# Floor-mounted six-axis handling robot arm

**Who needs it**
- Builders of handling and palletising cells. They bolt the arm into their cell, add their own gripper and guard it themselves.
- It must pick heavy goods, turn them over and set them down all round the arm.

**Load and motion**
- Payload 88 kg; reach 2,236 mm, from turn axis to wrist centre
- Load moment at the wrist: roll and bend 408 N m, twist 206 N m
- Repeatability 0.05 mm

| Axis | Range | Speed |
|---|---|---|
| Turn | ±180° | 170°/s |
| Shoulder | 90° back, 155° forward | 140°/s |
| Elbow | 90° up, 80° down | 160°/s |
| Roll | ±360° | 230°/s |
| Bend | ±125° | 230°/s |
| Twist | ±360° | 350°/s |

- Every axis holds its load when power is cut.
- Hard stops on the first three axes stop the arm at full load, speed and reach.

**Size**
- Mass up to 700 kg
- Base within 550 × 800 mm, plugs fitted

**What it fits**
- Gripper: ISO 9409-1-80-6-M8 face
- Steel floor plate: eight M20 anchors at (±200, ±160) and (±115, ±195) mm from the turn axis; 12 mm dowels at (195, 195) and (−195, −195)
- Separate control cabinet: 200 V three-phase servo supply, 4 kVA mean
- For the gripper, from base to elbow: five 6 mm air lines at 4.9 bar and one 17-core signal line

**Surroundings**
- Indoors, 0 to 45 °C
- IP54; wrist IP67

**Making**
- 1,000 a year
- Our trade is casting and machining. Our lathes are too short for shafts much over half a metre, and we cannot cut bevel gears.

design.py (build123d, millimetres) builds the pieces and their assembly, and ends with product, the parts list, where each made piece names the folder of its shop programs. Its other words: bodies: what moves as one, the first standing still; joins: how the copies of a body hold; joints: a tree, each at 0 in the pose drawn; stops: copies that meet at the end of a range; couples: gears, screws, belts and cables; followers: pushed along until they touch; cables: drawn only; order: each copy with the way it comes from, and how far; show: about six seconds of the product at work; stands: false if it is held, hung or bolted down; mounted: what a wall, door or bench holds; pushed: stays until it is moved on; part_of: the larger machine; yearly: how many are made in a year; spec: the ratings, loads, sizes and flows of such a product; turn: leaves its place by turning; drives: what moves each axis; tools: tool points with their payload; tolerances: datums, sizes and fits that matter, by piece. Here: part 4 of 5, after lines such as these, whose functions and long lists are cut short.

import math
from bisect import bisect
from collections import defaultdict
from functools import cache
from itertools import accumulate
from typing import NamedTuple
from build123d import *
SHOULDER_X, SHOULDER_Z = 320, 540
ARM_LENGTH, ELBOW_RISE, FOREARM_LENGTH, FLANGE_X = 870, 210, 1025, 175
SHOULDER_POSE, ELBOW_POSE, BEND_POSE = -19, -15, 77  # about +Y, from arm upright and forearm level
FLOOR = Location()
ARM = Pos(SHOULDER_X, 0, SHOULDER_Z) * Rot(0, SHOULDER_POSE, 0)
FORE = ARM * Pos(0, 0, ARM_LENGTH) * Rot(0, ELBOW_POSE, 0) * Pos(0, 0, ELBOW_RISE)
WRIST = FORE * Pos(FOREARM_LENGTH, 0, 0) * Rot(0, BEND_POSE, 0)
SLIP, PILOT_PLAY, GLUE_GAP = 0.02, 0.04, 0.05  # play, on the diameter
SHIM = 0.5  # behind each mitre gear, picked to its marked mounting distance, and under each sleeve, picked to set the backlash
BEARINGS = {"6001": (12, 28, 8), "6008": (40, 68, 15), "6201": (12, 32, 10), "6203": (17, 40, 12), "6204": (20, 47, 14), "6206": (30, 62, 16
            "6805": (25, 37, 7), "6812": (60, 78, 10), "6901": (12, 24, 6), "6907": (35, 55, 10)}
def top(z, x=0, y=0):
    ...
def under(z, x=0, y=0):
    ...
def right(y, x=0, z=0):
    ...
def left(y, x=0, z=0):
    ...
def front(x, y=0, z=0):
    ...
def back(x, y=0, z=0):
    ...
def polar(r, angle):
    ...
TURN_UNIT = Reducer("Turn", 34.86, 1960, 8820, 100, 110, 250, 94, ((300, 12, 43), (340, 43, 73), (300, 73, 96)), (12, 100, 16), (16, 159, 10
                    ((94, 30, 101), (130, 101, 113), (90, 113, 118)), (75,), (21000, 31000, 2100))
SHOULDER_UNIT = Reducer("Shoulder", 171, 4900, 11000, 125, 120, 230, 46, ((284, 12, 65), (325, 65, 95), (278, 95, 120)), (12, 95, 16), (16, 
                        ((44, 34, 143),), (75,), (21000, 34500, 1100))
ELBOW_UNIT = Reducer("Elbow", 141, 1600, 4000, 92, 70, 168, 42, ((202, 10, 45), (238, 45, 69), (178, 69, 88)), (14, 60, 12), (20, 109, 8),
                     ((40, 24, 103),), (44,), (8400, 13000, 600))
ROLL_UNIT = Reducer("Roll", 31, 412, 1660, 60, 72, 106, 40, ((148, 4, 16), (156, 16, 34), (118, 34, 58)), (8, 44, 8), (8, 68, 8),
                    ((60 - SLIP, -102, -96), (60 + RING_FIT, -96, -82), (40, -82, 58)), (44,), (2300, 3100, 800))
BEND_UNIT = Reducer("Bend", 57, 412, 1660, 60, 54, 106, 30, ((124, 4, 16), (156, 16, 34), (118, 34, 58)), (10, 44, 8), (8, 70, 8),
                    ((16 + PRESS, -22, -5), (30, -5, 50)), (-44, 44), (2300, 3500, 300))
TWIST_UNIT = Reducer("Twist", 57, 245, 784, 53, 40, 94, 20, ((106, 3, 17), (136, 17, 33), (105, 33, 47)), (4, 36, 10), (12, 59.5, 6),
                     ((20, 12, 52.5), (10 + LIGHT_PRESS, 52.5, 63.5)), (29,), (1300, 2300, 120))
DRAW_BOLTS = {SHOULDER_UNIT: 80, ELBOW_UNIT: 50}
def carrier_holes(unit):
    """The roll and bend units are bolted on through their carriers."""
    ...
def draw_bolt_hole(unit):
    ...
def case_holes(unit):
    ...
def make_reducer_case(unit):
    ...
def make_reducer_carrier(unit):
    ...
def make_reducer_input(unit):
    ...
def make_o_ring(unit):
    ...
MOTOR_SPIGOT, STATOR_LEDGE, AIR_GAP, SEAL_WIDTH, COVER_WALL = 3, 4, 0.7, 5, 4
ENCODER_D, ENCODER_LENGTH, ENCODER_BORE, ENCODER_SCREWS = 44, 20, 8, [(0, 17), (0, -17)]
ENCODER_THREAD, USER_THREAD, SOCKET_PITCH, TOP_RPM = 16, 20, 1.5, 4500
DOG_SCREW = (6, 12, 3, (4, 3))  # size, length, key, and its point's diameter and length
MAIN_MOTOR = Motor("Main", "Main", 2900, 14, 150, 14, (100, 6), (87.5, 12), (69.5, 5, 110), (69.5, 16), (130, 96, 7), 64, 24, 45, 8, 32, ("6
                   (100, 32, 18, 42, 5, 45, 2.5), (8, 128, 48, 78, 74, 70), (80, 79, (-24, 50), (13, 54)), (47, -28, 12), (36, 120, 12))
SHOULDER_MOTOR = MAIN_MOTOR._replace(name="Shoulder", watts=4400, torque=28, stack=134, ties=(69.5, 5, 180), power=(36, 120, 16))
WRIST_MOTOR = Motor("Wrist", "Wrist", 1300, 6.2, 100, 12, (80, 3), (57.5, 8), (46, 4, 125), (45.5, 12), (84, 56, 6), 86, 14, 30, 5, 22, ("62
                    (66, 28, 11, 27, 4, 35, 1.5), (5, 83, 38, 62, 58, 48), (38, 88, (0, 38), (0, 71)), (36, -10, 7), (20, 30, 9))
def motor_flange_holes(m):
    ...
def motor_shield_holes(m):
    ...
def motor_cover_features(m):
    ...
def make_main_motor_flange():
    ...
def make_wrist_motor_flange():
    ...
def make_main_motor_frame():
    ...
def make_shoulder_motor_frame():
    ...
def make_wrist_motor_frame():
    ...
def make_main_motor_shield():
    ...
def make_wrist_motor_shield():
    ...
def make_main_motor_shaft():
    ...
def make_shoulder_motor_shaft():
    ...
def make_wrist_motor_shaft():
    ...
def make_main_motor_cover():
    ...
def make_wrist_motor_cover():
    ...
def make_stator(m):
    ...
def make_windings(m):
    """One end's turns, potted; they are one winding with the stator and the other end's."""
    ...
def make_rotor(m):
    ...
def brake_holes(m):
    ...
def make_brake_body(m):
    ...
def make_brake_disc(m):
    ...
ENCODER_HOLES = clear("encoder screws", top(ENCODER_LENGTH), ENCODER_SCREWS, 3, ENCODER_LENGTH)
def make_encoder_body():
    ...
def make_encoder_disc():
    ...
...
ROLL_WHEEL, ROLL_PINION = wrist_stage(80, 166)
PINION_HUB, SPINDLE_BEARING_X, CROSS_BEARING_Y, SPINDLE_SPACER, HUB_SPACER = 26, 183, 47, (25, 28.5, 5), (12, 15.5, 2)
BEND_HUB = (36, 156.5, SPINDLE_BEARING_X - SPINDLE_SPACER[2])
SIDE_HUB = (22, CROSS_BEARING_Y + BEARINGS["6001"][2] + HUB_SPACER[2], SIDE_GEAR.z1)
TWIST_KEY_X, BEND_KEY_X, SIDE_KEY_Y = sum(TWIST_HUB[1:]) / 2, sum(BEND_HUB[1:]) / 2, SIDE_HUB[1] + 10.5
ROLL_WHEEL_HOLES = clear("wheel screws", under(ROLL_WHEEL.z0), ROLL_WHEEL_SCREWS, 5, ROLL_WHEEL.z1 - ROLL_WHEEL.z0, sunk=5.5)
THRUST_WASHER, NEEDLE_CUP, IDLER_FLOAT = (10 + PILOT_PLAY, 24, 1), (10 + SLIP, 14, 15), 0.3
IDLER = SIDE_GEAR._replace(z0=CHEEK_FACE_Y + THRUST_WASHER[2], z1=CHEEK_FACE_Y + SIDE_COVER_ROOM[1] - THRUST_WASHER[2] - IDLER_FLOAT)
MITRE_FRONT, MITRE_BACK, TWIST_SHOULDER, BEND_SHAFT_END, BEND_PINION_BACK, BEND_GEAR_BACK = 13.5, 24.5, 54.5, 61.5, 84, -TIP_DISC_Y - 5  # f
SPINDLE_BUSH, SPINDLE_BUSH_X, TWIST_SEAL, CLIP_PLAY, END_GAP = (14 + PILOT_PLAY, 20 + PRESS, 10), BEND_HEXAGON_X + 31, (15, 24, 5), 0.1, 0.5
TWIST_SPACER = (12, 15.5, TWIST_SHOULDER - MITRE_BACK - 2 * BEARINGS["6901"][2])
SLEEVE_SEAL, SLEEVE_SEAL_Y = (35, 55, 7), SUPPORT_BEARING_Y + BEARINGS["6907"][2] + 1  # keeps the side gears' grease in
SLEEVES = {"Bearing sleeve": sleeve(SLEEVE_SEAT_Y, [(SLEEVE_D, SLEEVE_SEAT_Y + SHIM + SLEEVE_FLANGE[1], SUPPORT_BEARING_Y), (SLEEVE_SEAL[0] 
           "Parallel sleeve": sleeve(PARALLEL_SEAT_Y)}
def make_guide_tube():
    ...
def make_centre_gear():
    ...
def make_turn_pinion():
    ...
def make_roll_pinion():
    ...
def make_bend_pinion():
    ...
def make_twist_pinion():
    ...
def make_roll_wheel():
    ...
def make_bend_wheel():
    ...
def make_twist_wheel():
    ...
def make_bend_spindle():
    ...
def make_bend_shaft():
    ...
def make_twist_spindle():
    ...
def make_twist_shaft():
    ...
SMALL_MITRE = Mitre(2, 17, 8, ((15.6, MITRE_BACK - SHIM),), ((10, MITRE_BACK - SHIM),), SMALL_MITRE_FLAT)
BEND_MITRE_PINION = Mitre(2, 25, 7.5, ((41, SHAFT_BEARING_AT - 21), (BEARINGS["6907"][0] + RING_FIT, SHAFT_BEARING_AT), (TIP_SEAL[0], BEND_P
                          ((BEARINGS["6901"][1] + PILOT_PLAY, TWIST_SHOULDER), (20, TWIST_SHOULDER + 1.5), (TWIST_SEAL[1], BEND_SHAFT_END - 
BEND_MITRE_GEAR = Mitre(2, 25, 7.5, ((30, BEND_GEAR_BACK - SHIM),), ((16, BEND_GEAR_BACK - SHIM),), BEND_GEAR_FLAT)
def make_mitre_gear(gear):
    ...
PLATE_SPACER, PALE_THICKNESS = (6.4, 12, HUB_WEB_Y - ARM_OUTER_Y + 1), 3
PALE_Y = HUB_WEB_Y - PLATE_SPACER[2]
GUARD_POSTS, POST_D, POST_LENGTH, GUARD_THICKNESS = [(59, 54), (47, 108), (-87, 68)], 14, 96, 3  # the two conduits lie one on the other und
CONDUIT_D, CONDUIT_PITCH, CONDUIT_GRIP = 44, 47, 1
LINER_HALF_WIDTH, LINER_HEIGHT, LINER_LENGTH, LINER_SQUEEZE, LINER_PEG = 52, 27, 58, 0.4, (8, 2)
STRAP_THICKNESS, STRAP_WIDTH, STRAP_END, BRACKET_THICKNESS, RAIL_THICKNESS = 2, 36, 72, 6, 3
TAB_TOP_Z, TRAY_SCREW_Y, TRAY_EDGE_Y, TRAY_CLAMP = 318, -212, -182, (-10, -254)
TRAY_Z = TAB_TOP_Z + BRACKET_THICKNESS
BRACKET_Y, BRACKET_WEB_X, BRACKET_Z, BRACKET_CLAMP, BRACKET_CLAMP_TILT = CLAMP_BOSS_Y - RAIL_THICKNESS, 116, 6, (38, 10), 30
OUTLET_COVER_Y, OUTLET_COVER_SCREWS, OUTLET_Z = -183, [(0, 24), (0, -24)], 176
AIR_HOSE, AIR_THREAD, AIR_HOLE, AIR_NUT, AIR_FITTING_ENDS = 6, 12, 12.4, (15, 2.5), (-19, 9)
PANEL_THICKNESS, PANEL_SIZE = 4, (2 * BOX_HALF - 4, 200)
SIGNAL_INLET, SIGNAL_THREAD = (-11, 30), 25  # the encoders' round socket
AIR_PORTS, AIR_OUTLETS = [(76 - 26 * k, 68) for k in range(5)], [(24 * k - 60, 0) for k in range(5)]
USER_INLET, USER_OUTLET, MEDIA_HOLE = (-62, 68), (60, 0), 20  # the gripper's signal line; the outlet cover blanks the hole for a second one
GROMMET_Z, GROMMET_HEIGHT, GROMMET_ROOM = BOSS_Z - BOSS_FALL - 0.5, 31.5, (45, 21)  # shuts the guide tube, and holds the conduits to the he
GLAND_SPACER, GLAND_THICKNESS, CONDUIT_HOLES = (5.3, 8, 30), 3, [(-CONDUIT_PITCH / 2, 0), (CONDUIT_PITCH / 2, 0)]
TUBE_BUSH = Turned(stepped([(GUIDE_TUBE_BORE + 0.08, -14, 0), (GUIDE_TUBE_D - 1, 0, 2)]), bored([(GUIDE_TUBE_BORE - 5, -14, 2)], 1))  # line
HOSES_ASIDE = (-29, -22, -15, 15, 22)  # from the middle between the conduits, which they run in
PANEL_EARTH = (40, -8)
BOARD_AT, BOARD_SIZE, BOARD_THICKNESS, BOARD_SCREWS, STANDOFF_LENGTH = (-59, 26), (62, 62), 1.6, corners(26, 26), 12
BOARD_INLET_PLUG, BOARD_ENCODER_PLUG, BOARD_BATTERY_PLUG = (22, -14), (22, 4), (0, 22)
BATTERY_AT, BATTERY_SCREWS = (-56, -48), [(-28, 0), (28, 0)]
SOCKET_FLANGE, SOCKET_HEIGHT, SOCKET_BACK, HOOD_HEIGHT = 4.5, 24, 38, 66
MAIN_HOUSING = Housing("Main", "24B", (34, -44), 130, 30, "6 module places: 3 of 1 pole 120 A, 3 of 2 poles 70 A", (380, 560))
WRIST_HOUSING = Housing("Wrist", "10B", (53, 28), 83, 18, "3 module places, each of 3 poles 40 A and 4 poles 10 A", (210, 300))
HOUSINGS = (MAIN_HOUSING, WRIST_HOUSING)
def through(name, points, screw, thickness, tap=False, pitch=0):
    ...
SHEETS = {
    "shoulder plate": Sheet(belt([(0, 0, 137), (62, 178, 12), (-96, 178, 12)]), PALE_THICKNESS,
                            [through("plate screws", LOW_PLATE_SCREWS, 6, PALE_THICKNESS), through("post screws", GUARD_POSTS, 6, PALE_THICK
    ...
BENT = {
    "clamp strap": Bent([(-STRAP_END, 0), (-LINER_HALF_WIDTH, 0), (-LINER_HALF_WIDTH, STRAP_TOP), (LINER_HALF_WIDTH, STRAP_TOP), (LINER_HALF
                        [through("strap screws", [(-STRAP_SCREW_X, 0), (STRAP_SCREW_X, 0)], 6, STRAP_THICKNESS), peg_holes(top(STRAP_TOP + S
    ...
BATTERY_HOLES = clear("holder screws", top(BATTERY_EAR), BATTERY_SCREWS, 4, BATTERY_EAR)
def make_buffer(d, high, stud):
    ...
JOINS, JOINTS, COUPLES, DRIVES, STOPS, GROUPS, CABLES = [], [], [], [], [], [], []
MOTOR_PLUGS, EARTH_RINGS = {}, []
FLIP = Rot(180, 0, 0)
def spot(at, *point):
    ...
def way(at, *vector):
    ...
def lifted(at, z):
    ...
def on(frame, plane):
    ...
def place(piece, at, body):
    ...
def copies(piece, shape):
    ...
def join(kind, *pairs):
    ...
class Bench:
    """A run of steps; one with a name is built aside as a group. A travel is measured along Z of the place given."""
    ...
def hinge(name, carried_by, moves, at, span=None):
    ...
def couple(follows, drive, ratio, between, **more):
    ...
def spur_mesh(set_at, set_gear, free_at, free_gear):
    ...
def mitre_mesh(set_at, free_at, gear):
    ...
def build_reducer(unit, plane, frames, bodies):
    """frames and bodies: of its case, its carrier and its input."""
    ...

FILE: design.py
def build_motor(m, axis, at, body, rotor_at):
    """A servo motor from its parts, with the key in its shaft."""
    bench, rotor = Bench(f"{axis} motor"), f"{axis} rotor"
    flange = bench.fit(f"{m.family} motor flange", at, body)
    front_rings = bench.bearing(m.bearings[0], lifted(at, m.inner_face - BEARINGS[m.bearings[0]][2]), rotor, body, 20)
    shaft = bench.fit(f"{m.name} motor shaft", rotor_at, rotor, 75)
    bench.seal((*m.seal, SEAL_WIDTH), lifted(at, SEAL_WIDTH - m.pilot[1]) * FLIP, body, 60, flange)
    magnets = bench.fit(f"{m.name} rotor", lifted(rotor_at, m.stack_from), rotor, m.stack + 90)
    shell = Bench(f"{axis} stator")
    frame = shell.fit(f"{m.name} motor frame", lifted(at, m.flange), body)
    stator = shell.unit(at, m.stack + 30, core=(f"{m.name} stator", lifted(at, m.stack_from), body), front=(f"{m.name} windings", lifted(at, m.stack_from) * FLIP, body),
                        rear=(f"{m.name} windings", lifted(at, m.stack_to), body))["core"]
    shell.fit("Dog screw", on(at, front(m.stator[0] / 2 + DOG_SCREW[1] - DOG_SCREW[3][1], 0, m.stack_from + m.stack / 2)), body, 18)
    bench.take(shell, at, m.stack + 100)
    rear_rings = bench.bearing(m.bearings[1], lifted(at, m.rear_bearing), rotor, body, 70)
    bench.fit(f"Wave washer {m.bearings[1]}", lifted(at, m.rear_bearing + BEARINGS[m.bearings[1]][2]), body, 60)
    bench.fit(f"{m.family} motor shield", shield_at := lifted(at, m.frame_end), body, 70)
    bench.screws(shield_at, motor_shield_holes(m)[0], m.ties[2], body, kind="Tie bolt")
    bench.unit(at, 55, body=(f"{m.family} brake", brake_at := lifted(at, m.shield_end), body), disc=(f"{m.family} brake disc", lifted(rotor_at, m.shield_end), rotor))
    bench.screws(brake_at, brake_holes(m)[0], m.brake[5], body)
    encoder = bench.unit(at, 25, body=("Encoder", encoder_at := lifted(brake_at, m.brake[1]), body), disc=("Encoder disc", lifted(rotor_at, m.shield_end + m.brake[1]), rotor))
    bench.screws(encoder_at, ENCODER_HOLES, 25, body)
    cover, (*_, signal, power) = Bench(f"{axis} motor cover"), m.box  # the leads plug onto the sockets' tails as it goes on
    cover.fit(f"{m.family} motor cover", brake_at, body)
    sockets = {kind: on(brake_at, front(m.cover[5], *where)) for kind, where in ((f"{m.family} power", power), ("Encoder", signal))}
    for kind, socket_at in sockets.items():
        cover.fit(f"{kind} socket", socket_at, body, 16)
    bench.take(cover, at, 80)
    bench.screws(brake_at, motor_cover_features(m)[0], m.cover_screws[1], body)
    bench.key(m.shaft, rotor_at, m.key_at, rotor)
    join("press", (front_rings[0], shaft), (front_rings[1], flange), (rear_rings[0], shaft), (stator, frame))
    join("clamp", (encoder["disc"], shaft))
    join("glue", (magnets, shaft))
    hinge(rotor, body, rotor, at)
    MOTOR_PLUGS[axis] = (body, m, {kind: lifted(socket_at, SOCKET_COLLAR) for kind, socket_at in sockets.items()})
    tail, (x, y, hole), (brake_d, brake_length, *_), (power_y, power_z) = m.cover[5] - SOCKET_TAIL, m.lead, m.brake, power
    phases = run(body, at, (x, y, m.stack_to + m.stator[2], 0, 0, 1)) + run(body, brake_at, (x, y, brake_length, 0, 0, 1))  # all in one cable
    brake = run(body, brake_at, (*polar(brake_d / 2 - 4, 20), brake_length, 0, 0, 1))
    for d, finish, start, side in ((hole - 1.5, "black rubber", phases, -1), (1.5, "yellow plastic", brake, 1)):
        cable(d, finish, start + run(body, brake_at, (0.6 * tail, power_y + side * 9, power_z - 8), (tail, power_y + side * 3, power_z, 1, 0, 0)))
    cable(2.5, "grey plastic", run(body, brake_at, (*polar(ENCODER_D / 2, math.degrees(math.atan2(signal[0], tail))), brake_length + ENCODER_LENGTH / 2), (tail, *signal, 1, 0, 0)))  # encoder
    return bench, [stator, magnets]


def add_pinion(bench, m, axis, rotor_at, group=None):
    """Keyed on the motor's shaft, and drawn against its shoulder by an end screw."""
    rotor, end = f"{axis} rotor", lifted(rotor_at, pinion_end(m)) * FLIP
    pinion = (group or bench).fit(f"{axis.capitalize()} pinion", rotor_at, rotor, -55)
    if group:
        rings = group.bearing("6008", lifted(rotor_at, PINION_BEARING_Z - PEDESTAL_Z), rotor, "head", 90)
        join("press", (rings[0], pinion))  # the outer ring slides in the pedestal, and leads the motor's pilot in
        bench.take(group, rotor_at, -55)
    bench.end_screw(m.shaft, end, rotor, 100)
    return pinion


def add_input_gear(bench, unit, at, rotor):
    """Keyed on the motor's shaft, and clamped against its shoulder by a draw bolt."""
    gear = bench.fit(f"{unit.name} reducer input", at, rotor, -55)
    bench.screws(at, draw_bolt_hole(unit), DRAW_BOLTS[unit], rotor)
    return gear


def drive(axis, m, by, ratio, unit, speed, peak, **more):
    """Rated at 85 % of what the motor gives through its gearing, and no more than the reducer bears."""
    DRIVES.append({"joint": axis, "by": by, "rated": round(min(0.85 * m.torque * abs(ratio), unit.torque)), "peak": peak, "speed": speed, "brake": True, **more})


def run(body, frame, *points):
    """Stations of a cable; each is a point, or a point and the way that the cable takes there."""
    return [(body, Vector(spot(frame, *p[:3])), Vector(way(frame, *p[3:])).normalized() if p[3:] else None) for p in points]


def cable(d, finish, stations):
    spots, through = [at for _, at, _ in stations], []
    for k, (body, at, heading) in enumerate(stations):
        heading = heading or sum(((b - a).normalized() for a, b in zip(spots[max(k - 1, 0):k + 1], spots[max(k, 1):k + 2])), Vector()).normalized()
        through.append([body, [round(v, 2) for v in at], [round(v, 4) for v in heading]])
    CABLES.append({"d": d, "finish": finish, "through": through})


def clamp(bench, at, body, length, over=0):
    """Two rubber halves round the conduits, drawn together by a strap; returns the place between the conduits."""
    middle = lifted(at, LINER_HEIGHT - LINER_SQUEEZE / 2)
    bench.fit("Clamp liner", lifted(at, LINER_HEIGHT) * FLIP, body, -40)
    bench.fit("Clamp liner", lifted(at, LINER_HEIGHT), body, 40)
    bench.fit("Clamp strap", at, body, 70)
    bench.screws(at, BENT["clamp strap"].holes[0], length, body)
    return middle


def build_turn_stop(line):
    pivot = top(LEVER_Z, LEVER_X).location
    buffers = [line.fit("Lever buffer", BASE_FEATURES[f"buffer {side}"].plane.location, "base", 14) for side in (1, -1)]
    lever = line.fit("Stop lever", pivot, "stop lever", 28)
    join("press", *[(piece, "Base-1") for piece in (line.fit("Lever pin", pivot, "base", 60), *buffers)])
    hinge("stop lever", "base", "stop lever", pivot, [-LEVER_SWING, LEVER_SWING])
    STOPS.extend({"joint": "stop lever", "at": side * LEVER_SWING, "between": [lever, buffer]} for side, buffer in zip((1, -1), buffers))


def build_turn(line):
    line.fit("Base", FLOOR, "base")
    line.fit("Screw M6x16", line.earth(on(FLOOR, BASE_FEATURES["earth"].plane) * Rot(0, 0, 180)), "base", 18)
    join("press", (guide := line.fit("Guide tube", FLOOR, "base", 40), "Base-1"))
    join("press", *[(line.fit("Tube bush", mouth.location, "base", 18), guide) for mouth in (top(BOSS_Z + 4), under(DECK_Z - DECK))])
    line.dowels(FLOOR, BASE_FEATURES["carrier dowel"], "base", "Base-1")
    line.fit("Drain plug", lifted(BASE_FEATURES["drain plug"].plane.location, -2), "base", 16)
    build_turn_stop(line)
    reducer, parts, (at, *_) = build_reducer(TURN_UNIT, top(DECK_Z), [FLOOR] * 3, ("head", "base", "turn input"))
    gear = reducer.fit("Centre gear", FLOOR, "turn input", 20)
    reducer.screws(FLOOR, CENTRE_GEAR_HOLES, 20, "turn input")
    head = Bench("head")
    head.fit("Turning head", FLOOR, "head")
    head.take(reducer, FLOOR, -140)
    head.screws(at, case_holes(TURN_UNIT), 45, "head")
    line.take(head, FLOOR, 190)
    line.screws(FLOOR, BASE_FEATURES["carrier"], 55, "base", far=True)
    line.seal(TUBE_SEAL, lifted(FLOOR, BOSS_Z - 2) * FLIP, "head", -20, "Turning head-1")
    motor_at = on(FLOOR, top(PEDESTAL_Z, PEDESTAL_X)) * Rot(0, 0, 90)
    rotor_at, ratio = spur_mesh(FLOOR, CENTRE_GEAR, motor_at, TURN_PINION)
    motor, by = build_motor(MAIN_MOTOR, "turn", motor_at, "head", rotor_at)
    pinion = add_pinion(motor, MAIN_MOTOR, "turn", rotor_at, Bench("turn pinion"))
    line.take(motor, motor_at, 150)
    line.screws(motor_at, motor_flange_holes(MAIN_MOTOR)[0], 30, "head")
    line.grease(FLOOR, HEAD_FEATURES["turn grease"], "head")
    line.grease(FLOOR, HEAD_FEATURES["turn vent"], "head")
    line.buffer(FLOOR, HEAD_FEATURES["rear buffer"], "head")
    line.buffer(FLOOR, HEAD_FEATURES["front buffer"], "head")
    hinge("turn", "base", "head", at, [-180, 180])
    hinge("turn input", "head", "turn input", at)
    couple("turn input", "turn", -TURN_UNIT.ratio, [parts["input"], parts["carrier"]], unit=True)
    couple("turn rotor", "turn input", ratio, [pinion, gear])
    drive("turn", MAIN_MOTOR, by, TURN_UNIT.ratio * ratio, TURN_UNIT, 170, 4400)


def build_shoulder(line):
    plane, hub = left(SHOULDER_FACE_Y), Pos(SHOULDER_X, 0, SHOULDER_Z)
    reducer, parts, (at, *_) = build_reducer(SHOULDER_UNIT, plane, (hub, ARM, hub), ("head", "lower arm", "shoulder rotor"))
    line.take(reducer, at, -90)
    line.screws(FLOOR, HEAD_FEATURES["shoulder case"], 80, "head")
    motor, by = build_motor(SHOULDER_MOTOR, "shoulder", motor_at := SHOULDER_FLOOR.location, "head", motor_at)
    gear = add_input_gear(motor, SHOULDER_UNIT, at, "shoulder rotor")
    line.take(motor, motor_at, 215)
    line.screws(motor_at, motor_flange_holes(MAIN_MOTOR)[0], 30, "head")
    line.grease(FLOOR, HEAD_FEATURES["shoulder grease"], "head")
    arm = Bench("lower arm")
    arm.fit("Lower arm", ARM, "lower arm")
    windows = ARM_FEATURES["windows"]
    join("glue", *[(plug, "Lower arm-1") for plug in arm.fit_each("Core plug", lifted(on(ARM, windows.plane), -windows.depth), windows.points, "lower arm", 12)])
    arm.fit_each("Blanking screw", on(ARM, ARM_FEATURES["holding"].plane), ARM_FEATURES["holding"].points, "lower arm", 12)
    for name in ("shoulder", "elbow"):
        arm.dowels(ARM, ARM_FEATURES[f"{name} dowel"], "lower arm", "Lower arm-1")
    arm.fit("Stop post", post_at := on(ARM, ARM_FEATURES["post"].plane), "lower arm", 10)
    arm.fit(f"Screw M{STOP_POST_SCREW}x80", lifted(post_at, STOP_POST[2]), "lower arm", 84)
    line.take(arm, at, -70)
    line.screws(ARM, ARM_FEATURES["shoulder carrier"], 55, "lower arm", far=True)
    line.grease(ARM, ARM_FEATURES["shoulder grease"], "lower arm")
    hinge("shoulder", "head", "lower arm", at, [-90 - SHOULDER_POSE, 155 - SHOULDER_POSE])
    couple("shoulder rotor", "shoulder", SHOULDER_UNIT.ratio, [gear, parts["carrier"]], unit=True)
    drive("shoulder", SHOULDER_MOTOR, by, SHOULDER_UNIT.ratio, SHOULDER_UNIT, 140, 9800)


def build_elbow(line):
    hub = FORE * Pos(0, 0, -ELBOW_RISE)
    elbow = Bench("elbow")
    housing, dowels = elbow.fit("Elbow housing", FORE, "elbow"), ELBOW_FEATURES["dowels"]  # its dowels are pressed while it is bare, and lies on the anvil
    join("press", *[(pin, housing) for pin in elbow.fit_each("Dowel 6x20", lifted(on(FORE, dowels.plane), -dowels.depth), dowels.points, "elbow", 12)])
    elbow.dowels(FORE, ELBOW_FEATURES["roll dowel"], "elbow", housing)
    motor_at = on(FORE, ELBOW_FLOOR)
    reducer, parts, (at, *_) = build_reducer(ELBOW_UNIT, left(SHOULDER_FACE_Y), (hub, ARM * Pos(0, 0, ARM_LENGTH), hub), ("elbow", "lower arm", "elbow rotor"))
    elbow.take(reducer, at, -40)
    elbow.screws(at, case_holes(ELBOW_UNIT), 30, "elbow")
    elbow.grease(FORE, ELBOW_FEATURES["grease"], "elbow")
    for name in ELBOW_DOGS:
        elbow.buffer(FORE, ELBOW_FEATURES[f"{name} buffer"], "elbow")
    line.take(elbow, at, 70)
    line.screws(ARM, ARM_FEATURES["elbow carrier"], 50, "lower arm", far=True)
    line.grease(ARM, ARM_FEATURES["elbow grease"], "lower arm")
    motor, by = build_motor(MAIN_MOTOR, "elbow", motor_at, "elbow", motor_at)
    gear = add_input_gear(motor, ELBOW_UNIT, at, "elbow rotor")
    line.take(motor, motor_at, 150)
    line.screws(motor_at, motor_flange_holes(MAIN_MOTOR)[0], 30, "elbow")
    hinge("elbow", "lower arm", "elbow", at, [-90 - ELBOW_POSE, 80 - ELBOW_POSE])
    couple("elbow rotor", "elbow", -ELBOW_UNIT.ratio, [gear, parts["carrier"]], unit=True)
    drive("elbow", MAIN_MOTOR, by, ELBOW_UNIT.ratio, ELBOW_UNIT, 160, 4000)


# The wrist's gear trains, clocked from each reducer back to its motor.
CENTRE_OF_WRIST = FORE * Pos(FOREARM_LENGTH, 0, 0)
ALONG_FOREARM = on(FORE, front(0))
SIDEWAYS = lambda x: Plane((x, 0, 0), (1, 0, 0), (0, 1, 0))
BEND_GEAR_AT, TWIST_GEAR_AT = on(CENTRE_OF_WRIST, right(0)), on(WRIST, front(PARALLEL_X)) * Rot(0, 0, 180)
BEND_MITRE_AT, BEND_MITRE_RATIO = mitre_mesh(BEND_GEAR_AT, on(CENTRE_OF_WRIST, back(0)), BEND_MITRE_GEAR)
PARALLEL_AT, PARALLEL_RATIO = mitre_mesh(TWIST_GEAR_AT, on(WRIST, SIDEWAYS(PARALLEL_X)), SMALL_MITRE)
IDLER_AT, IDLER_RATIO = spur_mesh(PARALLEL_AT, SIDE_GEAR, on(WRIST, SIDEWAYS(IDLER_X)), IDLER)
CROSS_AT, CROSS_RATIO = spur_mesh(IDLER_AT, IDLER, on(WRIST, SIDEWAYS(0)), SIDE_GEAR)
TWIST_MITRE_AT, TWIST_MITRE_RATIO = mitre_mesh(CROSS_AT, on(CENTRE_OF_WRIST, back(0)), SMALL_MITRE)
BEND_SHAFT_AT, TWIST_SHAFT_AT = (lifted(at, FOREARM_LENGTH) * FLIP for at in (BEND_MITRE_AT, TWIST_MITRE_AT))


def build_roll(line):
    """The roll reducer on the elbow's neck, and the quill on its carrier."""
    reducer, parts, (at, *_) = build_reducer(ROLL_UNIT, front(NECK_X), [FORE] * 3, ("forearm", "elbow", "roll input"))
    rings = line.bearing("6812", lifted(ALONG_FOREARM, ROLL_BEARING_X), "roll input", "elbow", -75)
    line.take(reducer, at, 110)
    line.screws(at, carrier_holes(ROLL_UNIT), 65, "elbow")
    quill = line.fit("Roll quill", ALONG_FOREARM, "elbow", 10)
    line.screws(ALONG_FOREARM, QUILL_HOLES, 30, "elbow")
    line.aside(way(ALONG_FOREARM, 0, 0, SEAL_PLATE_X - QUILL_X + 20))
    join("press", (line.fit("Roller bearing inner ring", lifted(ALONG_FOREARM, QUILL_SHOULDER_X), "elbow", 22), quill))
    line.grease(FORE, ELBOW_FEATURES["roll grease"], "elbow")
    join("press", (rings[0], parts["input"]), (rings[1], "Elbow housing-1"))
    hinge("roll", "elbow", "forearm", at, [-360, 360])
    hinge("roll input", "forearm", "roll input", at)  # counted from the case, which turns too
    couple("roll input", "roll", -ROLL_UNIT.ratio - 1, [parts["input"], parts["carrier"]], unit=True)


def build_gear_case(line):
    """The three wheels, fitted in the open once the forearm's shafts have come through, and the three motors.
    The forearm's tip is still open: a mandrel there backs each shaft, so that no pressing force passes through balls."""
    rear = line.bearing("6805", lifted(ALONG_FOREARM, SPINDLE_BEARING_X), "bend shaft", "roll input", -75)
    line.fit("Spacer {}x{}x{}".format(*SPINDLE_SPACER), lifted(ALONG_FOREARM, BEND_HUB[2]), "bend shaft", -65)
    line.key(25, BEND_SHAFT_AT, BEND_KEY_X, "bend shaft", -60)
    wheels = {"roll": line.fit("Roll wheel", ALONG_FOREARM, "roll input", -65)}
    line.screws(ALONG_FOREARM, ROLL_WHEEL_HOLES, 16, "roll input")
    wheels["bend"] = line.fit("Bend wheel", BEND_SHAFT_AT, "bend shaft", -60)
    line.fit("Circlip 25", lifted(ALONG_FOREARM, BEND_HUB[1] - CLIP_PLAY) * FLIP, "bend shaft", 40)
    line.key(12, TWIST_SHAFT_AT, TWIST_KEY_X, "twist shaft", -35)
    wheels["twist"] = line.fit("Twist wheel", TWIST_SHAFT_AT, "twist shaft", -35)
    line.fit("Spacer {}x{}x{}".format(*HUB_SPACER), lifted(ALONG_FOREARM, CASE_X), "twist shaft", -12)
    rings = line.bearing("6901", end_at := lifted(ALONG_FOREARM, TWIST_BEARING_X), "twist shaft", "elbow", -12)
    line.end_screw(12, end_at * FLIP, "twist shaft", 6)
    join("press", (rear[0], "Bend spindle-1"), (wheels["bend"], "Bend spindle-1"), (rings[0], "Twist spindle-1"))
    join("press", (line.fit("End cap", lifted(on(CENTRE_OF_WRIST, back(0)), 1 - TIP_CAP_AT), "forearm", -25), "Forearm-1"))
    line.put([place("Motor plate", FORE, "elbow")], ALONG_FOREARM, -30)
    line.screws(FORE, MOTOR_PLATE_FEATURES["screws"], 20, "elbow")
    line.grease(FORE, MOTOR_PLATE_FEATURES["grease"], "elbow")
    motors = {}
    for axis, wheel_at, wheel, teeth, shaft in (("roll", ALONG_FOREARM, ROLL_WHEEL, ROLL_PINION, "roll input"), ("bend", BEND_SHAFT_AT, BEND_WHEEL, BEND_PINION, "bend shaft"),
                                                ("twist", TWIST_SHAFT_AT, TWIST_WHEEL, TWIST_PINION, "twist shaft")):
        motor_at = on(FORE, back(WRIST_MOTOR_X, *polar(WRIST_GEAR_DISTANCE, LOBE_ANGLES[axis]))) * Rot(0, 0, 90 if axis == "bend" else 180)
        rotor_at, ratio = spur_mesh(wheel_at, wheel, motor_at, teeth)
        motor, by = build_motor(WRIST_MOTOR, axis, motor_at, "elbow", rotor_at)
        pinion = add_pinion(motor, WRIST_MOTOR, axis, rotor_at)
        line.take(motor, motor_at, 75)
        line.screws(motor_at, motor_flange_holes(WRIST_MOTOR)[0], 25, "elbow")
        # Bend's and twist's shafts also turn with the roll, and the controller adds this to their motors; a couple has one driver
        couple(f"{axis} rotor", shaft, ratio * (ROLL_UNIT.ratio / (ROLL_UNIT.ratio + 1) if axis == "roll" else 1), [pinion, wheels[axis]])
        motors[axis] = by, ratio
    drive("roll", WRIST_MOTOR, motors["roll"][0], ROLL_UNIT.ratio * motors["roll"][1], ROLL_UNIT, 230, 1030)
    drive("bend", WRIST_MOTOR, motors["bend"][0], BEND_UNIT.ratio * motors["bend"][1], BEND_UNIT, 230, 1030, **{"with": "roll"})
    drive("twist", WRIST_MOTOR, motors["twist"][0], TWIST_UNIT.ratio * motors["twist"][1], TWIST_UNIT, 350, 610, **{"with": "bend"})  # and with roll


def build_forearm(line):
    """The tube with its two shafts, one inside the other; returns their mitre gears."""
    twist, centre, narrow, wide = Bench("twist shaft"), on(CENTRE_OF_WRIST, back(0)), BEARINGS["6901"][2], BEARINGS["6907"][2]
    solid = twist.fit("Twist shaft", TWIST_SHAFT_AT, "twist shaft")
    join("press", (twist.fit("Twist spindle", TWIST_SHAFT_AT, "twist shaft", -36), solid))
    inner = [twist.bearing("6901", lifted(centre, TWIST_SHOULDER - narrow), "twist shaft", "bend shaft", -45)]
    twist.fit("Spacer {}x{}x{:g}".format(*TWIST_SPACER), lifted(centre, MITRE_BACK + narrow), "twist shaft", -40)
    inner += [twist.bearing("6901", lifted(centre, MITRE_BACK), "twist shaft", "bend shaft", -20)]
    mitre = twist.shimmed("Small mitre gear", SMALL_MITRE, TWIST_MITRE_AT, "twist shaft", -20)
    bend = Bench("bend shaft")
    hollow = bend.fit("Bend shaft", BEND_SHAFT_AT, "bend shaft")
    bush = bend.fit("Spindle bush", lifted(ALONG_FOREARM, SPINDLE_BUSH_X), "bend shaft", -55)
    join("press", (bush, hollow), (bend.fit("Bend spindle", BEND_SHAFT_AT, "bend shaft", -40), hollow))
    shafts = Bench("forearm shafts")
    pinion = shafts.fit("Bend mitre pinion", BEND_MITRE_AT, "bend shaft")
    shafts.fit("Clamp ring", lifted(ALONG_FOREARM, CLAMP_RING_X), "forearm", -60)
    outer = [shafts.bearing("6907", lifted(centre, SHAFT_BEARING_AT - BEARING_SHIM[2] - k * wide), "bend shaft", "forearm", 55) for k in (2, 1)]
    shafts.seal(TWIST_SEAL, lifted(centre, TWIST_SHOULDER + 1.5 + TWIST_SEAL[2]) * FLIP, "bend shaft", -32, pinion)
    shafts.take(bend, ALONG_FOREARM, -30)
    shafts.take(twist, ALONG_FOREARM, 900)
    arm = Bench("forearm")
    tube_ = arm.fit("Forearm", FORE, "forearm")
    arm.seal(TIP_SEAL, lifted(centre, SHAFT_BEARING_AT + 0.5 + TIP_SEAL[2]) * FLIP, "forearm", 115, tube_)
    arm.fit("Shim 50x55x1", lifted(centre, SHAFT_BEARING_AT - BEARING_SHIM[2]), "forearm", -110)
    arm.take(shafts, centre, -960)  # the bearings slide in their seat; the shafts pass clear of the seal, whose lip the shank's lead-in then opens
    for plane in (top(CONE_SCREW_TIP + CONE_SCREW[1], CONE_SCREW_X), under(-CONE_SCREW_TIP - CONE_SCREW[1], CONE_SCREW_X)):
        arm.fit("Cone screw", on(FORE, plane), "forearm", 16)
    plate = arm.fit("Seal plate", plate_at := lifted(ALONG_FOREARM, SEAL_PLATE_X), "forearm", -310)
    arm.seal(SPINDLE_SEAL, lifted(plate_at, SEAL_PLATE_RECESS[1] + SPINDLE_SEAL[2]) * FLIP, "forearm", 310, plate)
    rollers = arm.fit("Roller bearing outer ring", lifted(ALONG_FOREARM, ROLLER_X), "forearm", -300)
    arm.grease(FORE, FOREARM_FEATURES["grease"], "forearm")
    arm.grease(FORE, FOREARM_FEATURES["roll grease"], "forearm")
    join("press", (hollow, pinion), (mitre, solid), (plate, tube_), (rollers, tube_), *[(rings[0], solid) for rings in inner], *[(rings[0], pinion) for rings in outer])
    join("glue", *[(rings[1], pinion) for rings in inner])
    line.take(arm, ALONG_FOREARM, 300)
    line.screws(FORE, FOREARM_FEATURES["screws"], 55, "forearm", far=True)
    hinge("bend shaft", "forearm", "bend shaft", ALONG_FOREARM)
    hinge("twist shaft", "elbow", "twist shaft", ALONG_FOREARM)  # it runs in the motor plate and in the bend shaft
    return pinion, mitre


def build_cross_shaft(line, name, at, piece, sleeve_at, body):
    """A mitre gear's shaft in its sleeve; returns the gear."""
    bench, (clip, holes) = Bench(name), SLEEVES[piece][1]
    shaft = bench.fit("Cross shaft", at, name)
    rings = [bench.bearing("6001", lifted(at, z), name, body, travel) for z, travel in ((MITRE_BACK, -25), (CROSS_BEARING_Y, 36))]
    bench.fit(piece, sleeve_at, body, 62)
    bench.bore_clip(sleeve_at, clip, body)
    mitre = bench.shimmed("Small mitre gear", SMALL_MITRE, at, name, -20)
    line.fit("Sleeve shim", lifted(on(sleeve_at, holes.plane), -holes.depth - SHIM), body, 32)
    line.take(bench, at, 58)
    line.screws(sleeve_at, holes, 14, body)
    join("press", (mitre, shaft), *[(inner, shaft) for inner, _ in rings])
    hinge(name, "wrist", name, at)
    return mitre

def build_wrist(line, bend_pinion, twist_mitre):
    housing = place("Wrist housing", WRIST, "wrist")
    line.put([housing], on(WRIST, front(0)), 160)
    line.dowels(FORE, FOREARM_FEATURES["bend dowels"], "forearm", "Forearm-1")
    reducer, bend, (at, carrier_at, _) = build_reducer(BEND_UNIT, right(TIP_DISC_Y), (WRIST, CENTRE_OF_WRIST, CENTRE_OF_WRIST), ("wrist", "forearm", "bend input"))
    bend_gear = reducer.shimmed("Bend mitre gear", BEND_MITRE_GEAR, BEND_GEAR_AT, "bend input", -25)
    line.take(reducer, at, 70)
    line.screws(carrier_at, carrier_holes(BEND_UNIT), 65, "forearm")
    line.screws(at, case_holes(BEND_UNIT), 30, "wrist")
    line.fit("Bend cover", cover_at := on(WRIST, right(RING_FACE_Y)), "wrist", 35)
    line.screws(cover_at, BEND_COVER_HOLES, 20, "wrist")
    line.grease(cover_at, BEND_COVER_PORT, "wrist")
    cross_mitre = build_cross_shaft(line, "cross shaft", CROSS_AT, "Bearing sleeve", on(CENTRE_OF_WRIST, SIDEWAYS(0)), "forearm")
    _, support = line.bearing("6907", lifted(CROSS_AT, SUPPORT_BEARING_Y), "forearm", "wrist", 40)  # its inner ring slides on the sleeve
    line.seal(SLEEVE_SEAL, lifted(CROSS_AT, SLEEVE_SEAL_Y), "wrist", 28, housing)
    parallel_mitre = build_cross_shaft(line, "parallel shaft", PARALLEL_AT, "Parallel sleeve", on(WRIST, SIDEWAYS(PARALLEL_X)), "wrist")
    reducer, twist, (twist_at, *_) = build_reducer(TWIST_UNIT, back(TWIST_FACE_X), [WRIST] * 3, ("wrist", "flange", "twist input"))
    twist_gear = reducer.shimmed("Small mitre gear", SMALL_MITRE, TWIST_GEAR_AT, "twist input", -20)
    line.take(reducer, twist_at, -45)
    line.screws(twist_at, case_holes(TWIST_UNIT), 25, "wrist")
    line.grease(WRIST, WRIST_FEATURES["grease"], "wrist")
    flange = Bench("tool flange")
    disc = flange.fit("Tool flange", flange_at := on(WRIST, front(TWIST_FACE_X)), "flange")
    flange.dowels(flange_at, TOOL_FLANGE_DOWEL, "flange", disc)
    line.take(flange, flange_at, 15)
    line.screws(flange_at, TOOL_FLANGE_HOLES[0], 30, "flange")
    side = {}
    for name, shaft_at in (("cross shaft", CROSS_AT), ("parallel shaft", PARALLEL_AT)):
        line.fit("Spacer {}x{}x{}".format(*HUB_SPACER), lifted(shaft_at, SIDE_HUB[1] - HUB_SPACER[2]), name, 28)
        line.key(12, shaft_at, SIDE_KEY_Y, name, 26, lift=3)
        side[name] = line.fit("Side gear", shaft_at, name, 26)
        line.end_screw(12, lifted(shaft_at, SIDE_HUB[2]), name, 6)
    pin = line.fit("Dowel {}x{}".format(*IDLER_PIN), lifted(IDLER_AT, IDLER.z1 + THRUST_WASHER[2] - IDLER_PIN[1]), "wrist", 42)
    line.fit("Thrust washer", lifted(IDLER_AT, CHEEK_FACE_Y), "wrist", 26)
    idler = Bench("idler")
    wheel = idler.fit("Idler gear", IDLER_AT, "idler")
    needles = idler.fit("Needle bearing", lifted(IDLER_AT, (IDLER.z0 + IDLER.z1 - NEEDLE_CUP[2]) / 2), "idler", 20)
    line.take(idler, IDLER_AT, 26)
    line.fit("Thrust washer", lifted(IDLER_AT, IDLER.z1 + IDLER_FLOAT), "wrist", 5)  # against the cover
    line.fit("Side cover", side_at := lifted(on(WRIST, SIDEWAYS(0)), CHEEK_FACE_Y), "wrist", 28)
    line.screws(side_at, SIDE_COVER_HOLES, 20, "wrist")
    line.grease(side_at, SIDE_COVER_PORT, "wrist")
    join("press", (bend_gear, bend["input"]), (twist_gear, twist["input"]), (support, housing), (pin, housing), (needles, wheel))
    hinge("bend", "forearm", "wrist", on(CENTRE_OF_WRIST, left(0)), [-125 - BEND_POSE, 125 - BEND_POSE])
    hinge("twist", "wrist", "flange", flange_at, [-360, 360])
    hinge("bend input", "wrist", "bend input", at)  # counted from the case, which turns too
    hinge("twist input", "wrist", "twist input", TWIST_GEAR_AT)
    hinge("idler", "wrist", "idler", IDLER_AT)
    couple("bend input", "bend", BEND_UNIT.ratio + 1, [bend["input"], bend["carrier"]], unit=True)
    couple("bend shaft", "bend input", -BEND_MITRE_RATIO * BEND_UNIT.ratio / (BEND_UNIT.ratio + 1), [bend_pinion, bend_gear])
    couple("twist input", "twist", TWIST_UNIT.ratio, [twist["input"], twist["carrier"]], unit=True)
    couple("parallel shaft", "twist input", PARALLEL_RATIO, [parallel_mitre, twist_gear])
    couple("idler", "parallel shaft", IDLER_RATIO, [wheel, side["parallel shaft"]])
    couple("cross shaft", "idler", CROSS_RATIO, [side["cross shaft"], wheel])
    # Bending the wrist turns the cross shaft too, and so the twist shaft and its motor; a couple has one driver
    couple("twist shaft", "cross shaft", -TWIST_MITRE_RATIO, [twist_mitre, cross_mitre])


def build_dress(line):
    """The plates, brackets and clamps that lead the conduits; returns the four clamps' places."""
    for piece, name, z in (("Shoulder plate", "shoulder", 0), ("Elbow plate", "elbow", ARM_LENGTH)):
        holes, sheet, at = ARM_FEATURES[f"{name} plate"], SHEETS[f"{name} plate"], on(ARM, right(PALE_Y, 0, z))
        line.fit_each("Plate spacer", on(ARM, holes.plane), holes.points, "lower arm", 25)
        plate = Bench(f"{name} plate")
        plate.fit(piece, at, "lower arm")
        if name == "shoulder":
            plate.fit_each("Guard post", post_at := lifted(at, PALE_THICKNESS), GUARD_POSTS, "lower arm", 10)
            plate.screws(at, sheet.holes[1], 12, "lower arm", far=True, kind="Button screw")
        line.take(plate, at, 15) if name == "shoulder" else line.put(plate.steps[0]["put"], at, 15)
        line.screws(at, sheet.holes[0], 30, "lower arm", kind="Button screw")
    line.fit("Conduit guard", guard_at := lifted(post_at, POST_LENGTH), "lower arm", 15)
    line.screws(guard_at, SHEETS["conduit guard"].holes[0], 12, "lower arm", kind="Button screw")
    line.fit("Loom grommet", lifted(FLOOR, GROMMET_Z), "head", 12)
    line.aside([0, 0, 12], [0, 200, 0])
    line.fit_each("Gland spacer", spacers_at := on(FLOOR, HEAD_FEATURES["gland"].plane), GLAND_SCREWS, "head", 35)
    line.fit("Gland plate", gland_at := lifted(spacers_at, GLAND_SPACER[2]), "head", 4)
    line.aside([0, 0, 4], [0, 200, 0])
    line.screws(gland_at, SHEETS["gland plate"].holes[0], 45, "head")
    for x in TAB_X:
        tab_at = Pos(x, 0, 0) * Rot(0, 0, 90)
        line.put([place("Tray tab", tab_at, "head")], on(FLOOR, right(0)), 45)
        line.screws(tab_at, BENT["tray tab"].holes[0], 16, "head")
    line.fit("Conduit tray", tray_at := lifted(FLOOR, TRAY_Z), "head", 15)
    line.screws(tray_at, SHEETS["conduit tray"].holes[0], 12, "head", kind="Button screw")
    clamps = [("head", clamp(line, tray_at * Pos(*TRAY_CLAMP, BRACKET_THICKNESS) * Rot(0, 0, -90), "head", 8))]
    line.fit("Conduit rail", on(ARM, right(CLAMP_BOSS_Y)), "lower arm", 15)
    clamps += [("lower arm", clamp(line, on(ARM, right(CLAMP_BOSS_Y - RAIL_THICKNESS, CLAMP_X, z)), "lower arm", 16)) for z in CLAMP_Z]
    line.fit("Elbow bracket", bracket_at := FORE * Pos(0, 0, BRACKET_Z) * Rot(-90, 0, 0), "elbow", -15)
    line.screws(bracket_at, BENT["elbow bracket"].holes[2], 16, "elbow")
    line.fit("Outlet cover", outlet_at := on(FORE, front(BRACKET_WEB_X, OUTLET_COVER_Y, BRACKET_Z)), "elbow", 8)
    line.screws(outlet_at, SHEETS["outlet cover"].holes[0], 8, "elbow", kind="Button screw")
    clamps += [("elbow", clamp(line, on(FORE, right(BRACKET_Y, *BRACKET_CLAMP)) * Rot(0, 0, -BRACKET_CLAMP_TILT), "elbow", 8))]
    air, foot, user = BENT["outlet bracket"].holes
    line.fit("Outlet bracket", FORE, "elbow", 15)
    line.screws(FORE, foot, 16, "elbow")
    line.air_fittings(FORE, air, "elbow")
    line.fit_each("User socket", on(FORE, user.plane), user.points, "elbow", 16)
    line.fit_each("User socket cap", lifted(on(FORE, user.plane), SOCKET_COLLAR), user.points, "elbow", 14)
    for body, _, plugs in MOTOR_PLUGS.values():
        for kind, at in plugs.items():
            line.fit(f"{kind} plug", at, body, 14)
    return clamps


PANEL_AT = on(FLOOR, back(BOX_END, 0, PANEL_Z))
PANEL_FACE = lifted(PANEL_AT, PANEL_THICKNESS)
BOARD_PLACE = PANEL_FACE * Pos(*BOARD_AT, -STANDOFF_LENGTH) * FLIP
BATTERY_PLACE = PANEL_AT * Pos(*BATTERY_AT) * FLIP


def build_panel(line):
    bench = Bench("connector panel")
    panel = bench.fit("Connector panel", PANEL_AT, "base")
    join("press", *[(post, panel) for post in bench.fit_each("Standoff", PANEL_FACE * Pos(*BOARD_AT) * FLIP, BOARD_SCREWS, "base", -15)])
    bench.fit("Encoder supply board", BOARD_PLACE, "base", 10)
    bench.screws(BOARD_PLACE, through("board screws", BOARD_SCREWS, 3, BOARD_THICKNESS), 6, "base")
    bench.fit("Battery pack", BATTERY_PLACE, "base", 10)
    bench.screws(BATTERY_PLACE, BATTERY_HOLES, 8, "base")
    bench.air_fittings(PANEL_AT, SHEETS["connector panel"].holes[2], "base")
    bench.fit("User socket", PANEL_FACE * Pos(*USER_INLET), "base", 16)
    stud_at = PANEL_FACE * Pos(*PANEL_EARTH) * Rot(0, 180, 0)
    join("press", (bench.fit("Earth stud", stud_at, "base", -18), panel))
    bench.fit("Earth nut", bench.earth(lifted(stud_at, PANEL_THICKNESS)), "base", 12)
    bench.fit("Signal socket", PANEL_FACE * Pos(*SIGNAL_INLET), "base", 16)
    for h in HOUSINGS:
        bench.fit(f"{h.name} base socket", PANEL_FACE * Pos(*h.at), "base", SOCKET_BACK + 4)
        bench.screws(PANEL_FACE * Pos(*h.at), h.socket_holes[0], 8, "base")
    line.take(bench, PANEL_AT, SOCKET_BACK + 4)
    line.screws(PANEL_AT, SHEETS["connector panel"].holes[0], 12, "base")
    for kind, inlet in (("User", USER_INLET), ("Signal", SIGNAL_INLET)):
        line.fit(f"{kind} plug", PANEL_FACE * Pos(*inlet, SOCKET_COLLAR), "base", 14)
    for h in HOUSINGS:
        line.fit(f"{h.name} plug hood", PANEL_FACE * Pos(*h.at), "base", 20)
        line.screws(PANEL_FACE * Pos(*h.at), h.hood_holes, 50, "base")


def bolt_down(line):
    seat = lifted(FLOOR, FOOT_HEIGHT - ANCHOR_SEAT[1])
    for side in (-1, 1):
        for piece, z, rise in (("Anchor washer", 0, 6), ("Anchor bolt", ANCHOR_WASHER[2], FOOT_HEIGHT + 6)):
            line.fit_each(piece, lifted(seat, z), [(x, y) for x, y in ANCHORS if x * side > 0 and abs(x) > abs(y)], "base", rise)
            line.aside([0, 0, rise], [side * 80, 0, 0])
            line.fit_each(piece, lifted(seat, z), [(x, y) for x, y in ANCHORS if y * side > 0 and abs(y) > abs(x)], "base", rise)
            line.aside([0, 0, rise], [0, side * 80, 0])


def lay_cables(clamps):
    # One loom runs from the panel through guide tube and conduits to the motors and outlets; it is drawn in lengths, and its free loops ride on the nearest link
    mouth = GROMMET_Z + GROMMET_ROOM[1]
    # Between tray and lower clamp each conduit is 690 long or more; the shoulder's range takes up 620 at most.
    tray, low, high, elbow = [(body, at, (0, 0, 0, 0, 1, 0), (1, 0, 0)) for body, at in clamps]
    loop = [("head", FLOOR, (0, 0, mouth, 0, 0, 1), (1, 0, 0)), ("head", FLOOR, (0, 138, 545, 0, 1, 0), (1, 0, 0)), ("head", FLOOR, (-165, 275, 465, -1, -0.25, -0.5), (0, 1, 0)),
            ("head", FLOOR, (-280, 30, 372, -0.05, -1, -0.15), (-1, 0, 0)), ("head", FLOOR, (-205, -178, 358, 0.7, -0.7, 0), (-0.7, -0.7, 0)), tray,
            ("head", FLOOR, (147, -289, 350, 1, -0.25, -0.1), (-0.3, -1, -0.05)), ("head", FLOOR, (290, -284, 404, 0.6, 0.25, 0.75), (0.2, -1, 0)),
            ("lower arm", ARM, (-8, -255, 0, -0.05, 0.1, 1), (0.3, -1, 0.05)), ("lower arm", ARM, (-14, -254, 115, 0, 0.05, 1), (1, -0.7, 0)), low, high,
            ("lower arm", ARM, (-62, -250, 880, -0.15, 0, 1), (1, 0, 0.15)), elbow, ("elbow", FORE, (66, -228, 90, 0.1, 0.5, 1), (1, 0, -0.1)),
            ("elbow", FORE, (62, -150, 156, 0, 1, 0.45), (1, 0, 0)), ("elbow", FORE, (62, -60, 172, 0, 1, 0), (1, 0, 0))]
    # The harnesses are greased single cores in sleeves. They hang free from the grommet to the sockets' clamps, and take the turn over these 0.7 m.
    up_the_tube = lambda start, x, y: run("base", FLOOR, (*start, 1, 0, 0)) + run("head", FLOOR, (x, y, DECK_Z - DECK - 4, 0, 0, 1), (x, y, BOSS_Z - 20, 0, 0, 1))
    along_loop = lambda aside: [run(body, frame * Pos(Vector(across).normalized() * aside), point)[0] for body, frame, point, across in loop]
    for side in (-1, 1):
        cable(CONDUIT_D, "#a9a6a2 plastic", along_loop(side * CONDUIT_PITCH / 2))
    for (u, v), d, tail, nose, sag, (x, y) in ((MAIN_HOUSING.at, MAIN_HOUSING.cable, SOCKET_BACK, HOOD_HEIGHT + 30, (-120, 0, 85), (13, 0)),
                                               (WRIST_HOUSING.at, WRIST_HOUSING.cable, SOCKET_BACK, HOOD_HEIGHT + 30, (-120, -14, 115), (-15, 7)),
                                               (SIGNAL_INLET, 12, SOCKET_TAIL, SOCKET_COLLAR + PLUG_LENGTH, (-120, 10, 120), (-17, -11))):  # main motors, wrist motors with all brakes, encoders
        cable(d, "black rubber", run("base", PANEL_FACE, (u, v, -tail, 0, 0, -1)) + up_the_tube(sag, x, y) + run("head", FLOOR, (x + math.copysign(3, x), y, mouth + 4, 0, 0, 1)))
        cable(d + 2, "black rubber", run("base", PANEL_FACE, (u, v, nose, 0, 0, 1), (u + 3, v - 14, 160, 0, -0.45, 1)))
    cable(9, "black rubber", run("base", PANEL_FACE, (*USER_INLET, SOCKET_COLLAR + PLUG_LENGTH, 0, 0, 1), (USER_INLET[0] + 10, USER_INLET[1] - 30, 105, 0.2, -1, 0.8)))
    cable(8, "grey plastic", run("base", PANEL_FACE, (*USER_INLET, -SOCKET_TAIL, 0, 0, -1)) + up_the_tube((-120, 30, 125), *polar(25, 295)) + along_loop(-36)
          + run("elbow", FORE, (70, 20, OUTLET_Z + 12, 0.3, 1, 0), (CASE_X + PANEL_THICKNESS - SOCKET_TAIL, USER_OUTLET[0], OUTLET_Z, 1, 0, 0)))  # the gripper's signals
    boss, top_of_elbow = (CONDUIT_PITCH / 2, 12, mouth + 56, 0, 0.45, 1), (62, -60, 172, 0, 1, 0)  # where the motors' cables leave the conduits
    ways = {"turn": (FLOOR, boss, (0, 110, 545), (-75, 200, 625)), "shoulder": (FLOOR, boss, (45, 105, 510), (110, 235, 535)),
            "elbow": (FORE, top_of_elbow, (40, 130, 150), (-70, 230, 40), (-200, 175, -130)), "roll": (FORE, top_of_elbow, (45, 90, 165), (-15, 150, 120)),
            "bend": (FORE, top_of_elbow, (25, -15, 185), (-35, -65, 145)), "twist": (FORE, top_of_elbow, (55, 110, 165), (-10, 225, 60))}
    for axis, (frame, *points) in ways.items():
        body, m, plugs = MOTOR_PLUGS[axis]
        for d, at in zip((m.power[2], 7), plugs.values()):
            cable(d, "black rubber", run(body, frame, *points) + run(body, at, (0, 0, PLUG_LENGTH, 0, 0, -1)))
    tail, nose = AIR_FITTING_ENDS
    for k, ((u, v), (y, _)) in enumerate(zip(AIR_PORTS, AIR_OUTLETS)):
        supply = run("base", PANEL_FACE, (u, v, nose, 0, 0, 1), (u + 4 + 7 * k, 106, 48, 0.3, 1, 0), (104 - 7 * k, 150, 8, 0.7, 0, -1), (136, 70, -60 - 7 * k, 0, -1, 0),
                     (130, -24 - 7 * k, -2, 0, -0.4, 1), (112, -38 - 7 * k, 125, -0.2, 0, 1))
        inside = (run("base", PANEL_FACE, (u, v, tail, 0, 0, -1)) + up_the_tube((-120, 7 * k - 50, PANEL_Z + 30), *polar(26.5, (75, 90, 105, 255, 270)[k])) + along_loop(HOSES_ASIDE[k])
                  + run("elbow", FORE, (CASE_X + PANEL_THICKNESS + tail, y, OUTLET_Z, 1, 0, 0)))
        for stations in (supply, inside):
            cable(AIR_HOSE, "#d9dde0 plastic", stations)
    (signal_u, signal_v), (power_u, power_v) = SIGNAL_INLET, MAIN_HOUSING.at
    for k, (u, v) in enumerate((BOARD_INLET_PLUG, BOARD_ENCODER_PLUG)):  # 24 V in; 5 V and the battery out, into the encoder harness
        cable(4, "grey plastic", run("base", BOARD_PLACE, (u, v, 10, 0, 0, 1), (u + 22, v, 36)) + run("base", PANEL_FACE, (signal_u - 3, signal_v + 8 - 16 * k, -SOCKET_TAIL, 0, 0, 1)))
    for ring_at, bend, u in zip(EARTH_RINGS, ((120, 0, 45), (50, 0, 40)), (28, -28)):  # base and panel, to the power socket's earth
        cable(4.5, "#9bc22e plastic", run("base", ring_at, (*TERMINAL_END, 1, 0, 0), bend) + run("base", PANEL_FACE, (power_u + u, power_v, -18, 0, 0, 1)))
    for finish, u in (("red plastic", 0), ("black plastic", 2.5)):  # the battery's two poles, from the pins of its JST XH plug
        cable(1.5, finish, run("base", BOARD_PLACE * Pos(u, 0), (*BOARD_BATTERY_PLUG, 10, 0, 0, 1), (0, 38, 32)) + run("base", BATTERY_PLACE, (8 * u - 10, -10, 19, 0, 0, -1)))


LINE = Bench()
build_turn(LINE)
build_shoulder(LINE)
build_elbow(LINE)
build_roll(LINE)
MITRES = build_forearm(LINE)
build_gear_case(LINE)
build_wrist(LINE, *MITRES)
CLAMPS = build_dress(LINE)
build_panel(LINE)
lay_cables(CLAMPS)
bolt_down(LINE)

if __name__ == "__main__":
    assembly = Compound(children=[
        *copies("Base", make_base()),  # Base
        *copies("Earth washer", make_ring(*EARTH_WASHER)),  # Earth washer
        *copies("Ring terminal", make_ring_terminal()),  # Ring terminal
        *copies("Spring washer", make_ring(*EARTH_SPRING)),  # Spring washer
        *copies("Guide tube", make_guide_tube()),  # Guide tube
        *copies("Tube bush", turned(TUBE_BUSH)),  # Tube bush
        *copies("Drain plug", make_set_screw(*DRAIN_PLUG)),  # Drain plug
        *copies("Stop lever", make_stop_lever()),  # Stop lever
        *copies("Lever pin", make_lever_pin()),  # Lever pin
        *copies("Lever buffer", make_buffer(*LEVER_BUFFER)),  # Lever buffer
        *copies("Turn reducer case", make_reducer_case(TURN_UNIT)),  # Turn reducer case
        *copies("Turn reducer carrier", make_reducer_carrier(TURN_UNIT)),  # Turn reducer carrier
        *copies("Turn reducer input", make_reducer_input(TURN_UNIT)),  # Turn reducer input
        *copies("Turn O-ring", make_o_ring(TURN_UNIT)),  # Turn O-ring
        *copies("Centre gear", make_centre_gear()),  # Centre gear
        *copies("Turning head", make_turning_head()),  # Turning head
        *copies("Shaft seal 75x90x8", make_lip_seal(75, 90, 8)),  # Shaft seal 75x90x8
        *copies("Main motor flange", make_main_motor_flange()),  # Main motor flange
        *copies("Main motor shaft", make_main_motor_shaft()),  # Main motor shaft
        *copies("Shaft seal 30x47x5", make_lip_seal(*MAIN_MOTOR.seal, SEAL_WIDTH)),  # Shaft seal 30x47x5
        *copies("Main rotor", make_rotor(MAIN_MOTOR)),  # Main rotor
        *copies("Main motor frame", make_main_motor_frame()),  # Main motor frame
        *copies("Main stator", make_stator(MAIN_MOTOR)),  # Main stator
        *copies("Main windings", make_windings(MAIN_MOTOR)),  # Main windings
        *copies("Wave washer 6204", make_wave_washer("6204")),  # Wave washer 6204
        *copies("Main motor shield", make_main_motor_shield()),  # Main motor shield
        *copies("Main brake", make_brake_body(MAIN_MOTOR)),  # Main brake
        *copies("Main brake disc", make_brake_disc(MAIN_MOTOR)),  # Main brake disc
        *copies("Encoder", make_encoder_body()),  # Encoder
        *copies("Encoder disc", make_encoder_disc()),  # Encoder disc
        *copies("Main motor cover", make_main_motor_cover()),  # Main motor cover
        *copies("Main power socket", make_socket(MAIN_MOTOR.power[0])),  # Main power socket
        *copies("Encoder socket", make_socket(ENCODER_THREAD)),  # Encoder socket
        *copies("Turn pinion", make_turn_pinion()),  # Turn pinion
        *copies("End washer M8", make_ring(*END_WASHER[24])),  # End washer M8
        *copies("Grease plug", make_grease_plug()),  # Grease plug
        *copies("Buffer", make_buffer(BUFFER_D, BUFFER_HEIGHT, BUFFER_STUD)),  # Buffer
        *copies("Shoulder reducer case", make_reducer_case(SHOULDER_UNIT)),  # Shoulder reducer case
        *copies("Shoulder reducer carrier", make_reducer_carrier(SHOULDER_UNIT)),  # Shoulder reducer carrier
        *copies("Shoulder reducer input", make_reducer_input(SHOULDER_UNIT)),  # Shoulder reducer input
        *copies("Shoulder O-ring", make_o_ring(SHOULDER_UNIT)),  # Shoulder O-ring
        *copies("Shoulder motor shaft", make_shoulder_motor_shaft()),  # Shoulder motor shaft
        *copies("Shoulder rotor", make_rotor(SHOULDER_MOTOR)),  # Shoulder rotor
        *copies("Shoulder motor frame", make_shoulder_motor_frame()),  # Shoulder motor frame
        *copies("Shoulder stator", make_stator(SHOULDER_MOTOR)),  # Shoulder stator
        *copies("Shoulder windings", make_windings(SHOULDER_MOTOR)),  # Shoulder windings
        *copies("Tie bolt M4x125", make_screw(*WRIST_MOTOR.ties[1:])),  # Tie bolt M4x125
        *copies("Tie bolt M5x110", make_screw(*MAIN_MOTOR.ties[1:])),  # Tie bolt M5x110
        *copies("Tie bolt M5x180", make_screw(*SHOULDER_MOTOR.ties[1:])),  # Tie bolt M5x180
        *copies("Lower arm", make_lower_arm()),  # Lower arm
        *copies("Core plug", make_cap(CORE_WINDOW_D - GLUE_GAP, 9)),  # Core plug
        *copies("Blanking screw", make_set_screw(8, 10, 4)),  # Blanking screw
        *copies("Stop post", make_ring(*STOP_POST)),  # Stop post
        *copies("Elbow housing", make_elbow_housing()),  # Elbow housing
        *copies("Elbow reducer case", make_reducer_case(ELBOW_UNIT)),  # Elbow reducer case
        *copies("Elbow reducer carrier", make_reducer_carrier(ELBOW_UNIT)),  # Elbow reducer carrier
        *copies("Elbow reducer input", make_reducer_input(ELBOW_UNIT)),  # Elbow reducer input
        *copies("Elbow O-ring", make_o_ring(ELBOW_UNIT)),  # Elbow O-ring
        *copies("Roll reducer case", make_reducer_case(ROLL_UNIT)),  # Roll reducer case
        *copies("Roll reducer carrier", make_reducer_carrier(ROLL_UNIT)),  # Roll reducer carrier
        *copies("Roll reducer input", make_reducer_input(ROLL_UNIT)),  # Roll reducer input
        *copies("Roll O-ring", make_o_ring(ROLL_UNIT)),  # Roll O-ring
        *copies("Roll wheel", make_roll_wheel()),  # Roll wheel
        *copies("Bend spindle", make_bend_spindle()),  # Bend spindle
        *copies("Spindle bush", make_ring(*SPINDLE_BUSH)),  # Spindle bush
        *copies("Spacer 25x28.5x5", make_ring(*SPINDLE_SPACER)),  # Spacer 25x28.5x5
        *copies("Bend wheel", make_bend_wheel()),  # Bend wheel
        *copies("Twist spindle", make_twist_spindle()),  # Twist spindle
        *copies("Twist wheel", make_twist_wheel()),  # Twist wheel
        *copies("Spacer 12x15.5x18", make_ring(*TWIST_SPACER)),  # Spacer 12x15.5x18
        *copies("End washer M4", make_ring(*END_WASHER[12])),  # End washer M4
        *copies("Motor plate", make_motor_plate()),  # Motor plate
        *copies("Bore circlip 28", make_bore_circlip()),  # Bore circlip 28
        *copies("Wrist motor flange", make_wrist_motor_flange()),  # Wrist motor flange
        *copies("Wrist motor shaft", make_wrist_motor_shaft()),  # Wrist motor shaft
        *copies("Shaft seal 17x30x5", make_lip_seal(17, 30, 5)),  # Shaft seal 17x30x5
        *copies("Wrist rotor", make_rotor(WRIST_MOTOR)),  # Wrist rotor
        *copies("Wrist motor frame", make_wrist_motor_frame()),  # Wrist motor frame
        *copies("Wrist stator", make_stator(WRIST_MOTOR)),  # Wrist stator
        *copies("Wrist windings", make_windings(WRIST_MOTOR)),  # Wrist windings
        *copies("Wave washer 6201", make_wave_washer("6201")),  # Wave washer 6201
        *copies("Wrist motor shield", make_wrist_motor_shield()),  # Wrist motor shield
        *copies("Wrist brake", make_brake_body(WRIST_MOTOR)),  # Wrist brake
        *copies("Wrist brake disc", make_brake_disc(WRIST_MOTOR)),  # Wrist brake disc
        *copies("Wrist motor cover", make_wrist_motor_cover()),  # Wrist motor cover
        *copies("Wrist power socket", make_socket(WRIST_MOTOR.power[0])),  # Wrist power socket
        *copies("Roll pinion", make_roll_pinion()),  # Roll pinion
        *copies("End washer M5", make_ring(*END_WASHER[14])),  # End washer M5
        *copies("Bend pinion", make_bend_pinion()),  # Bend pinion
        *copies("Twist pinion", make_twist_pinion()),  # Twist pinion
        *copies("Bend mitre pinion", make_mitre_gear(BEND_MITRE_PINION)),  # Bend mitre pinion

        *copies("Bend shaft", make_bend_shaft()),  # Bend shaft
        *copies("Twist shaft", make_twist_shaft()),  # Twist shaft
        *copies("Mitre shim 10", make_ring(10 + GLUE_GAP, 16, SHIM)),  # Mitre shim 10
        *copies("Small mitre gear", make_mitre_gear(SMALL_MITRE)),  # Small mitre gear
        *copies("Forearm", make_forearm()),  # Forearm
        *copies("Shim 50x55x1", make_ring(*BEARING_SHIM)),  # Shim 50x55x1
        *copies("Seal plate", make_seal_plate()),  # Seal plate
        *copies("Shaft seal 30x42x7", make_lip_seal(*SPINDLE_SEAL)),  # Shaft seal 30x42x7
        *copies("Shaft seal 32x50x7", make_lip_seal(*TIP_SEAL)),  # Shaft seal 32x50x7
        *copies("Shaft seal 15x24x5", make_lip_seal(*TWIST_SEAL)),  # Shaft seal 15x24x5
        *copies("Roll quill", make_roll_quill()),  # Roll quill
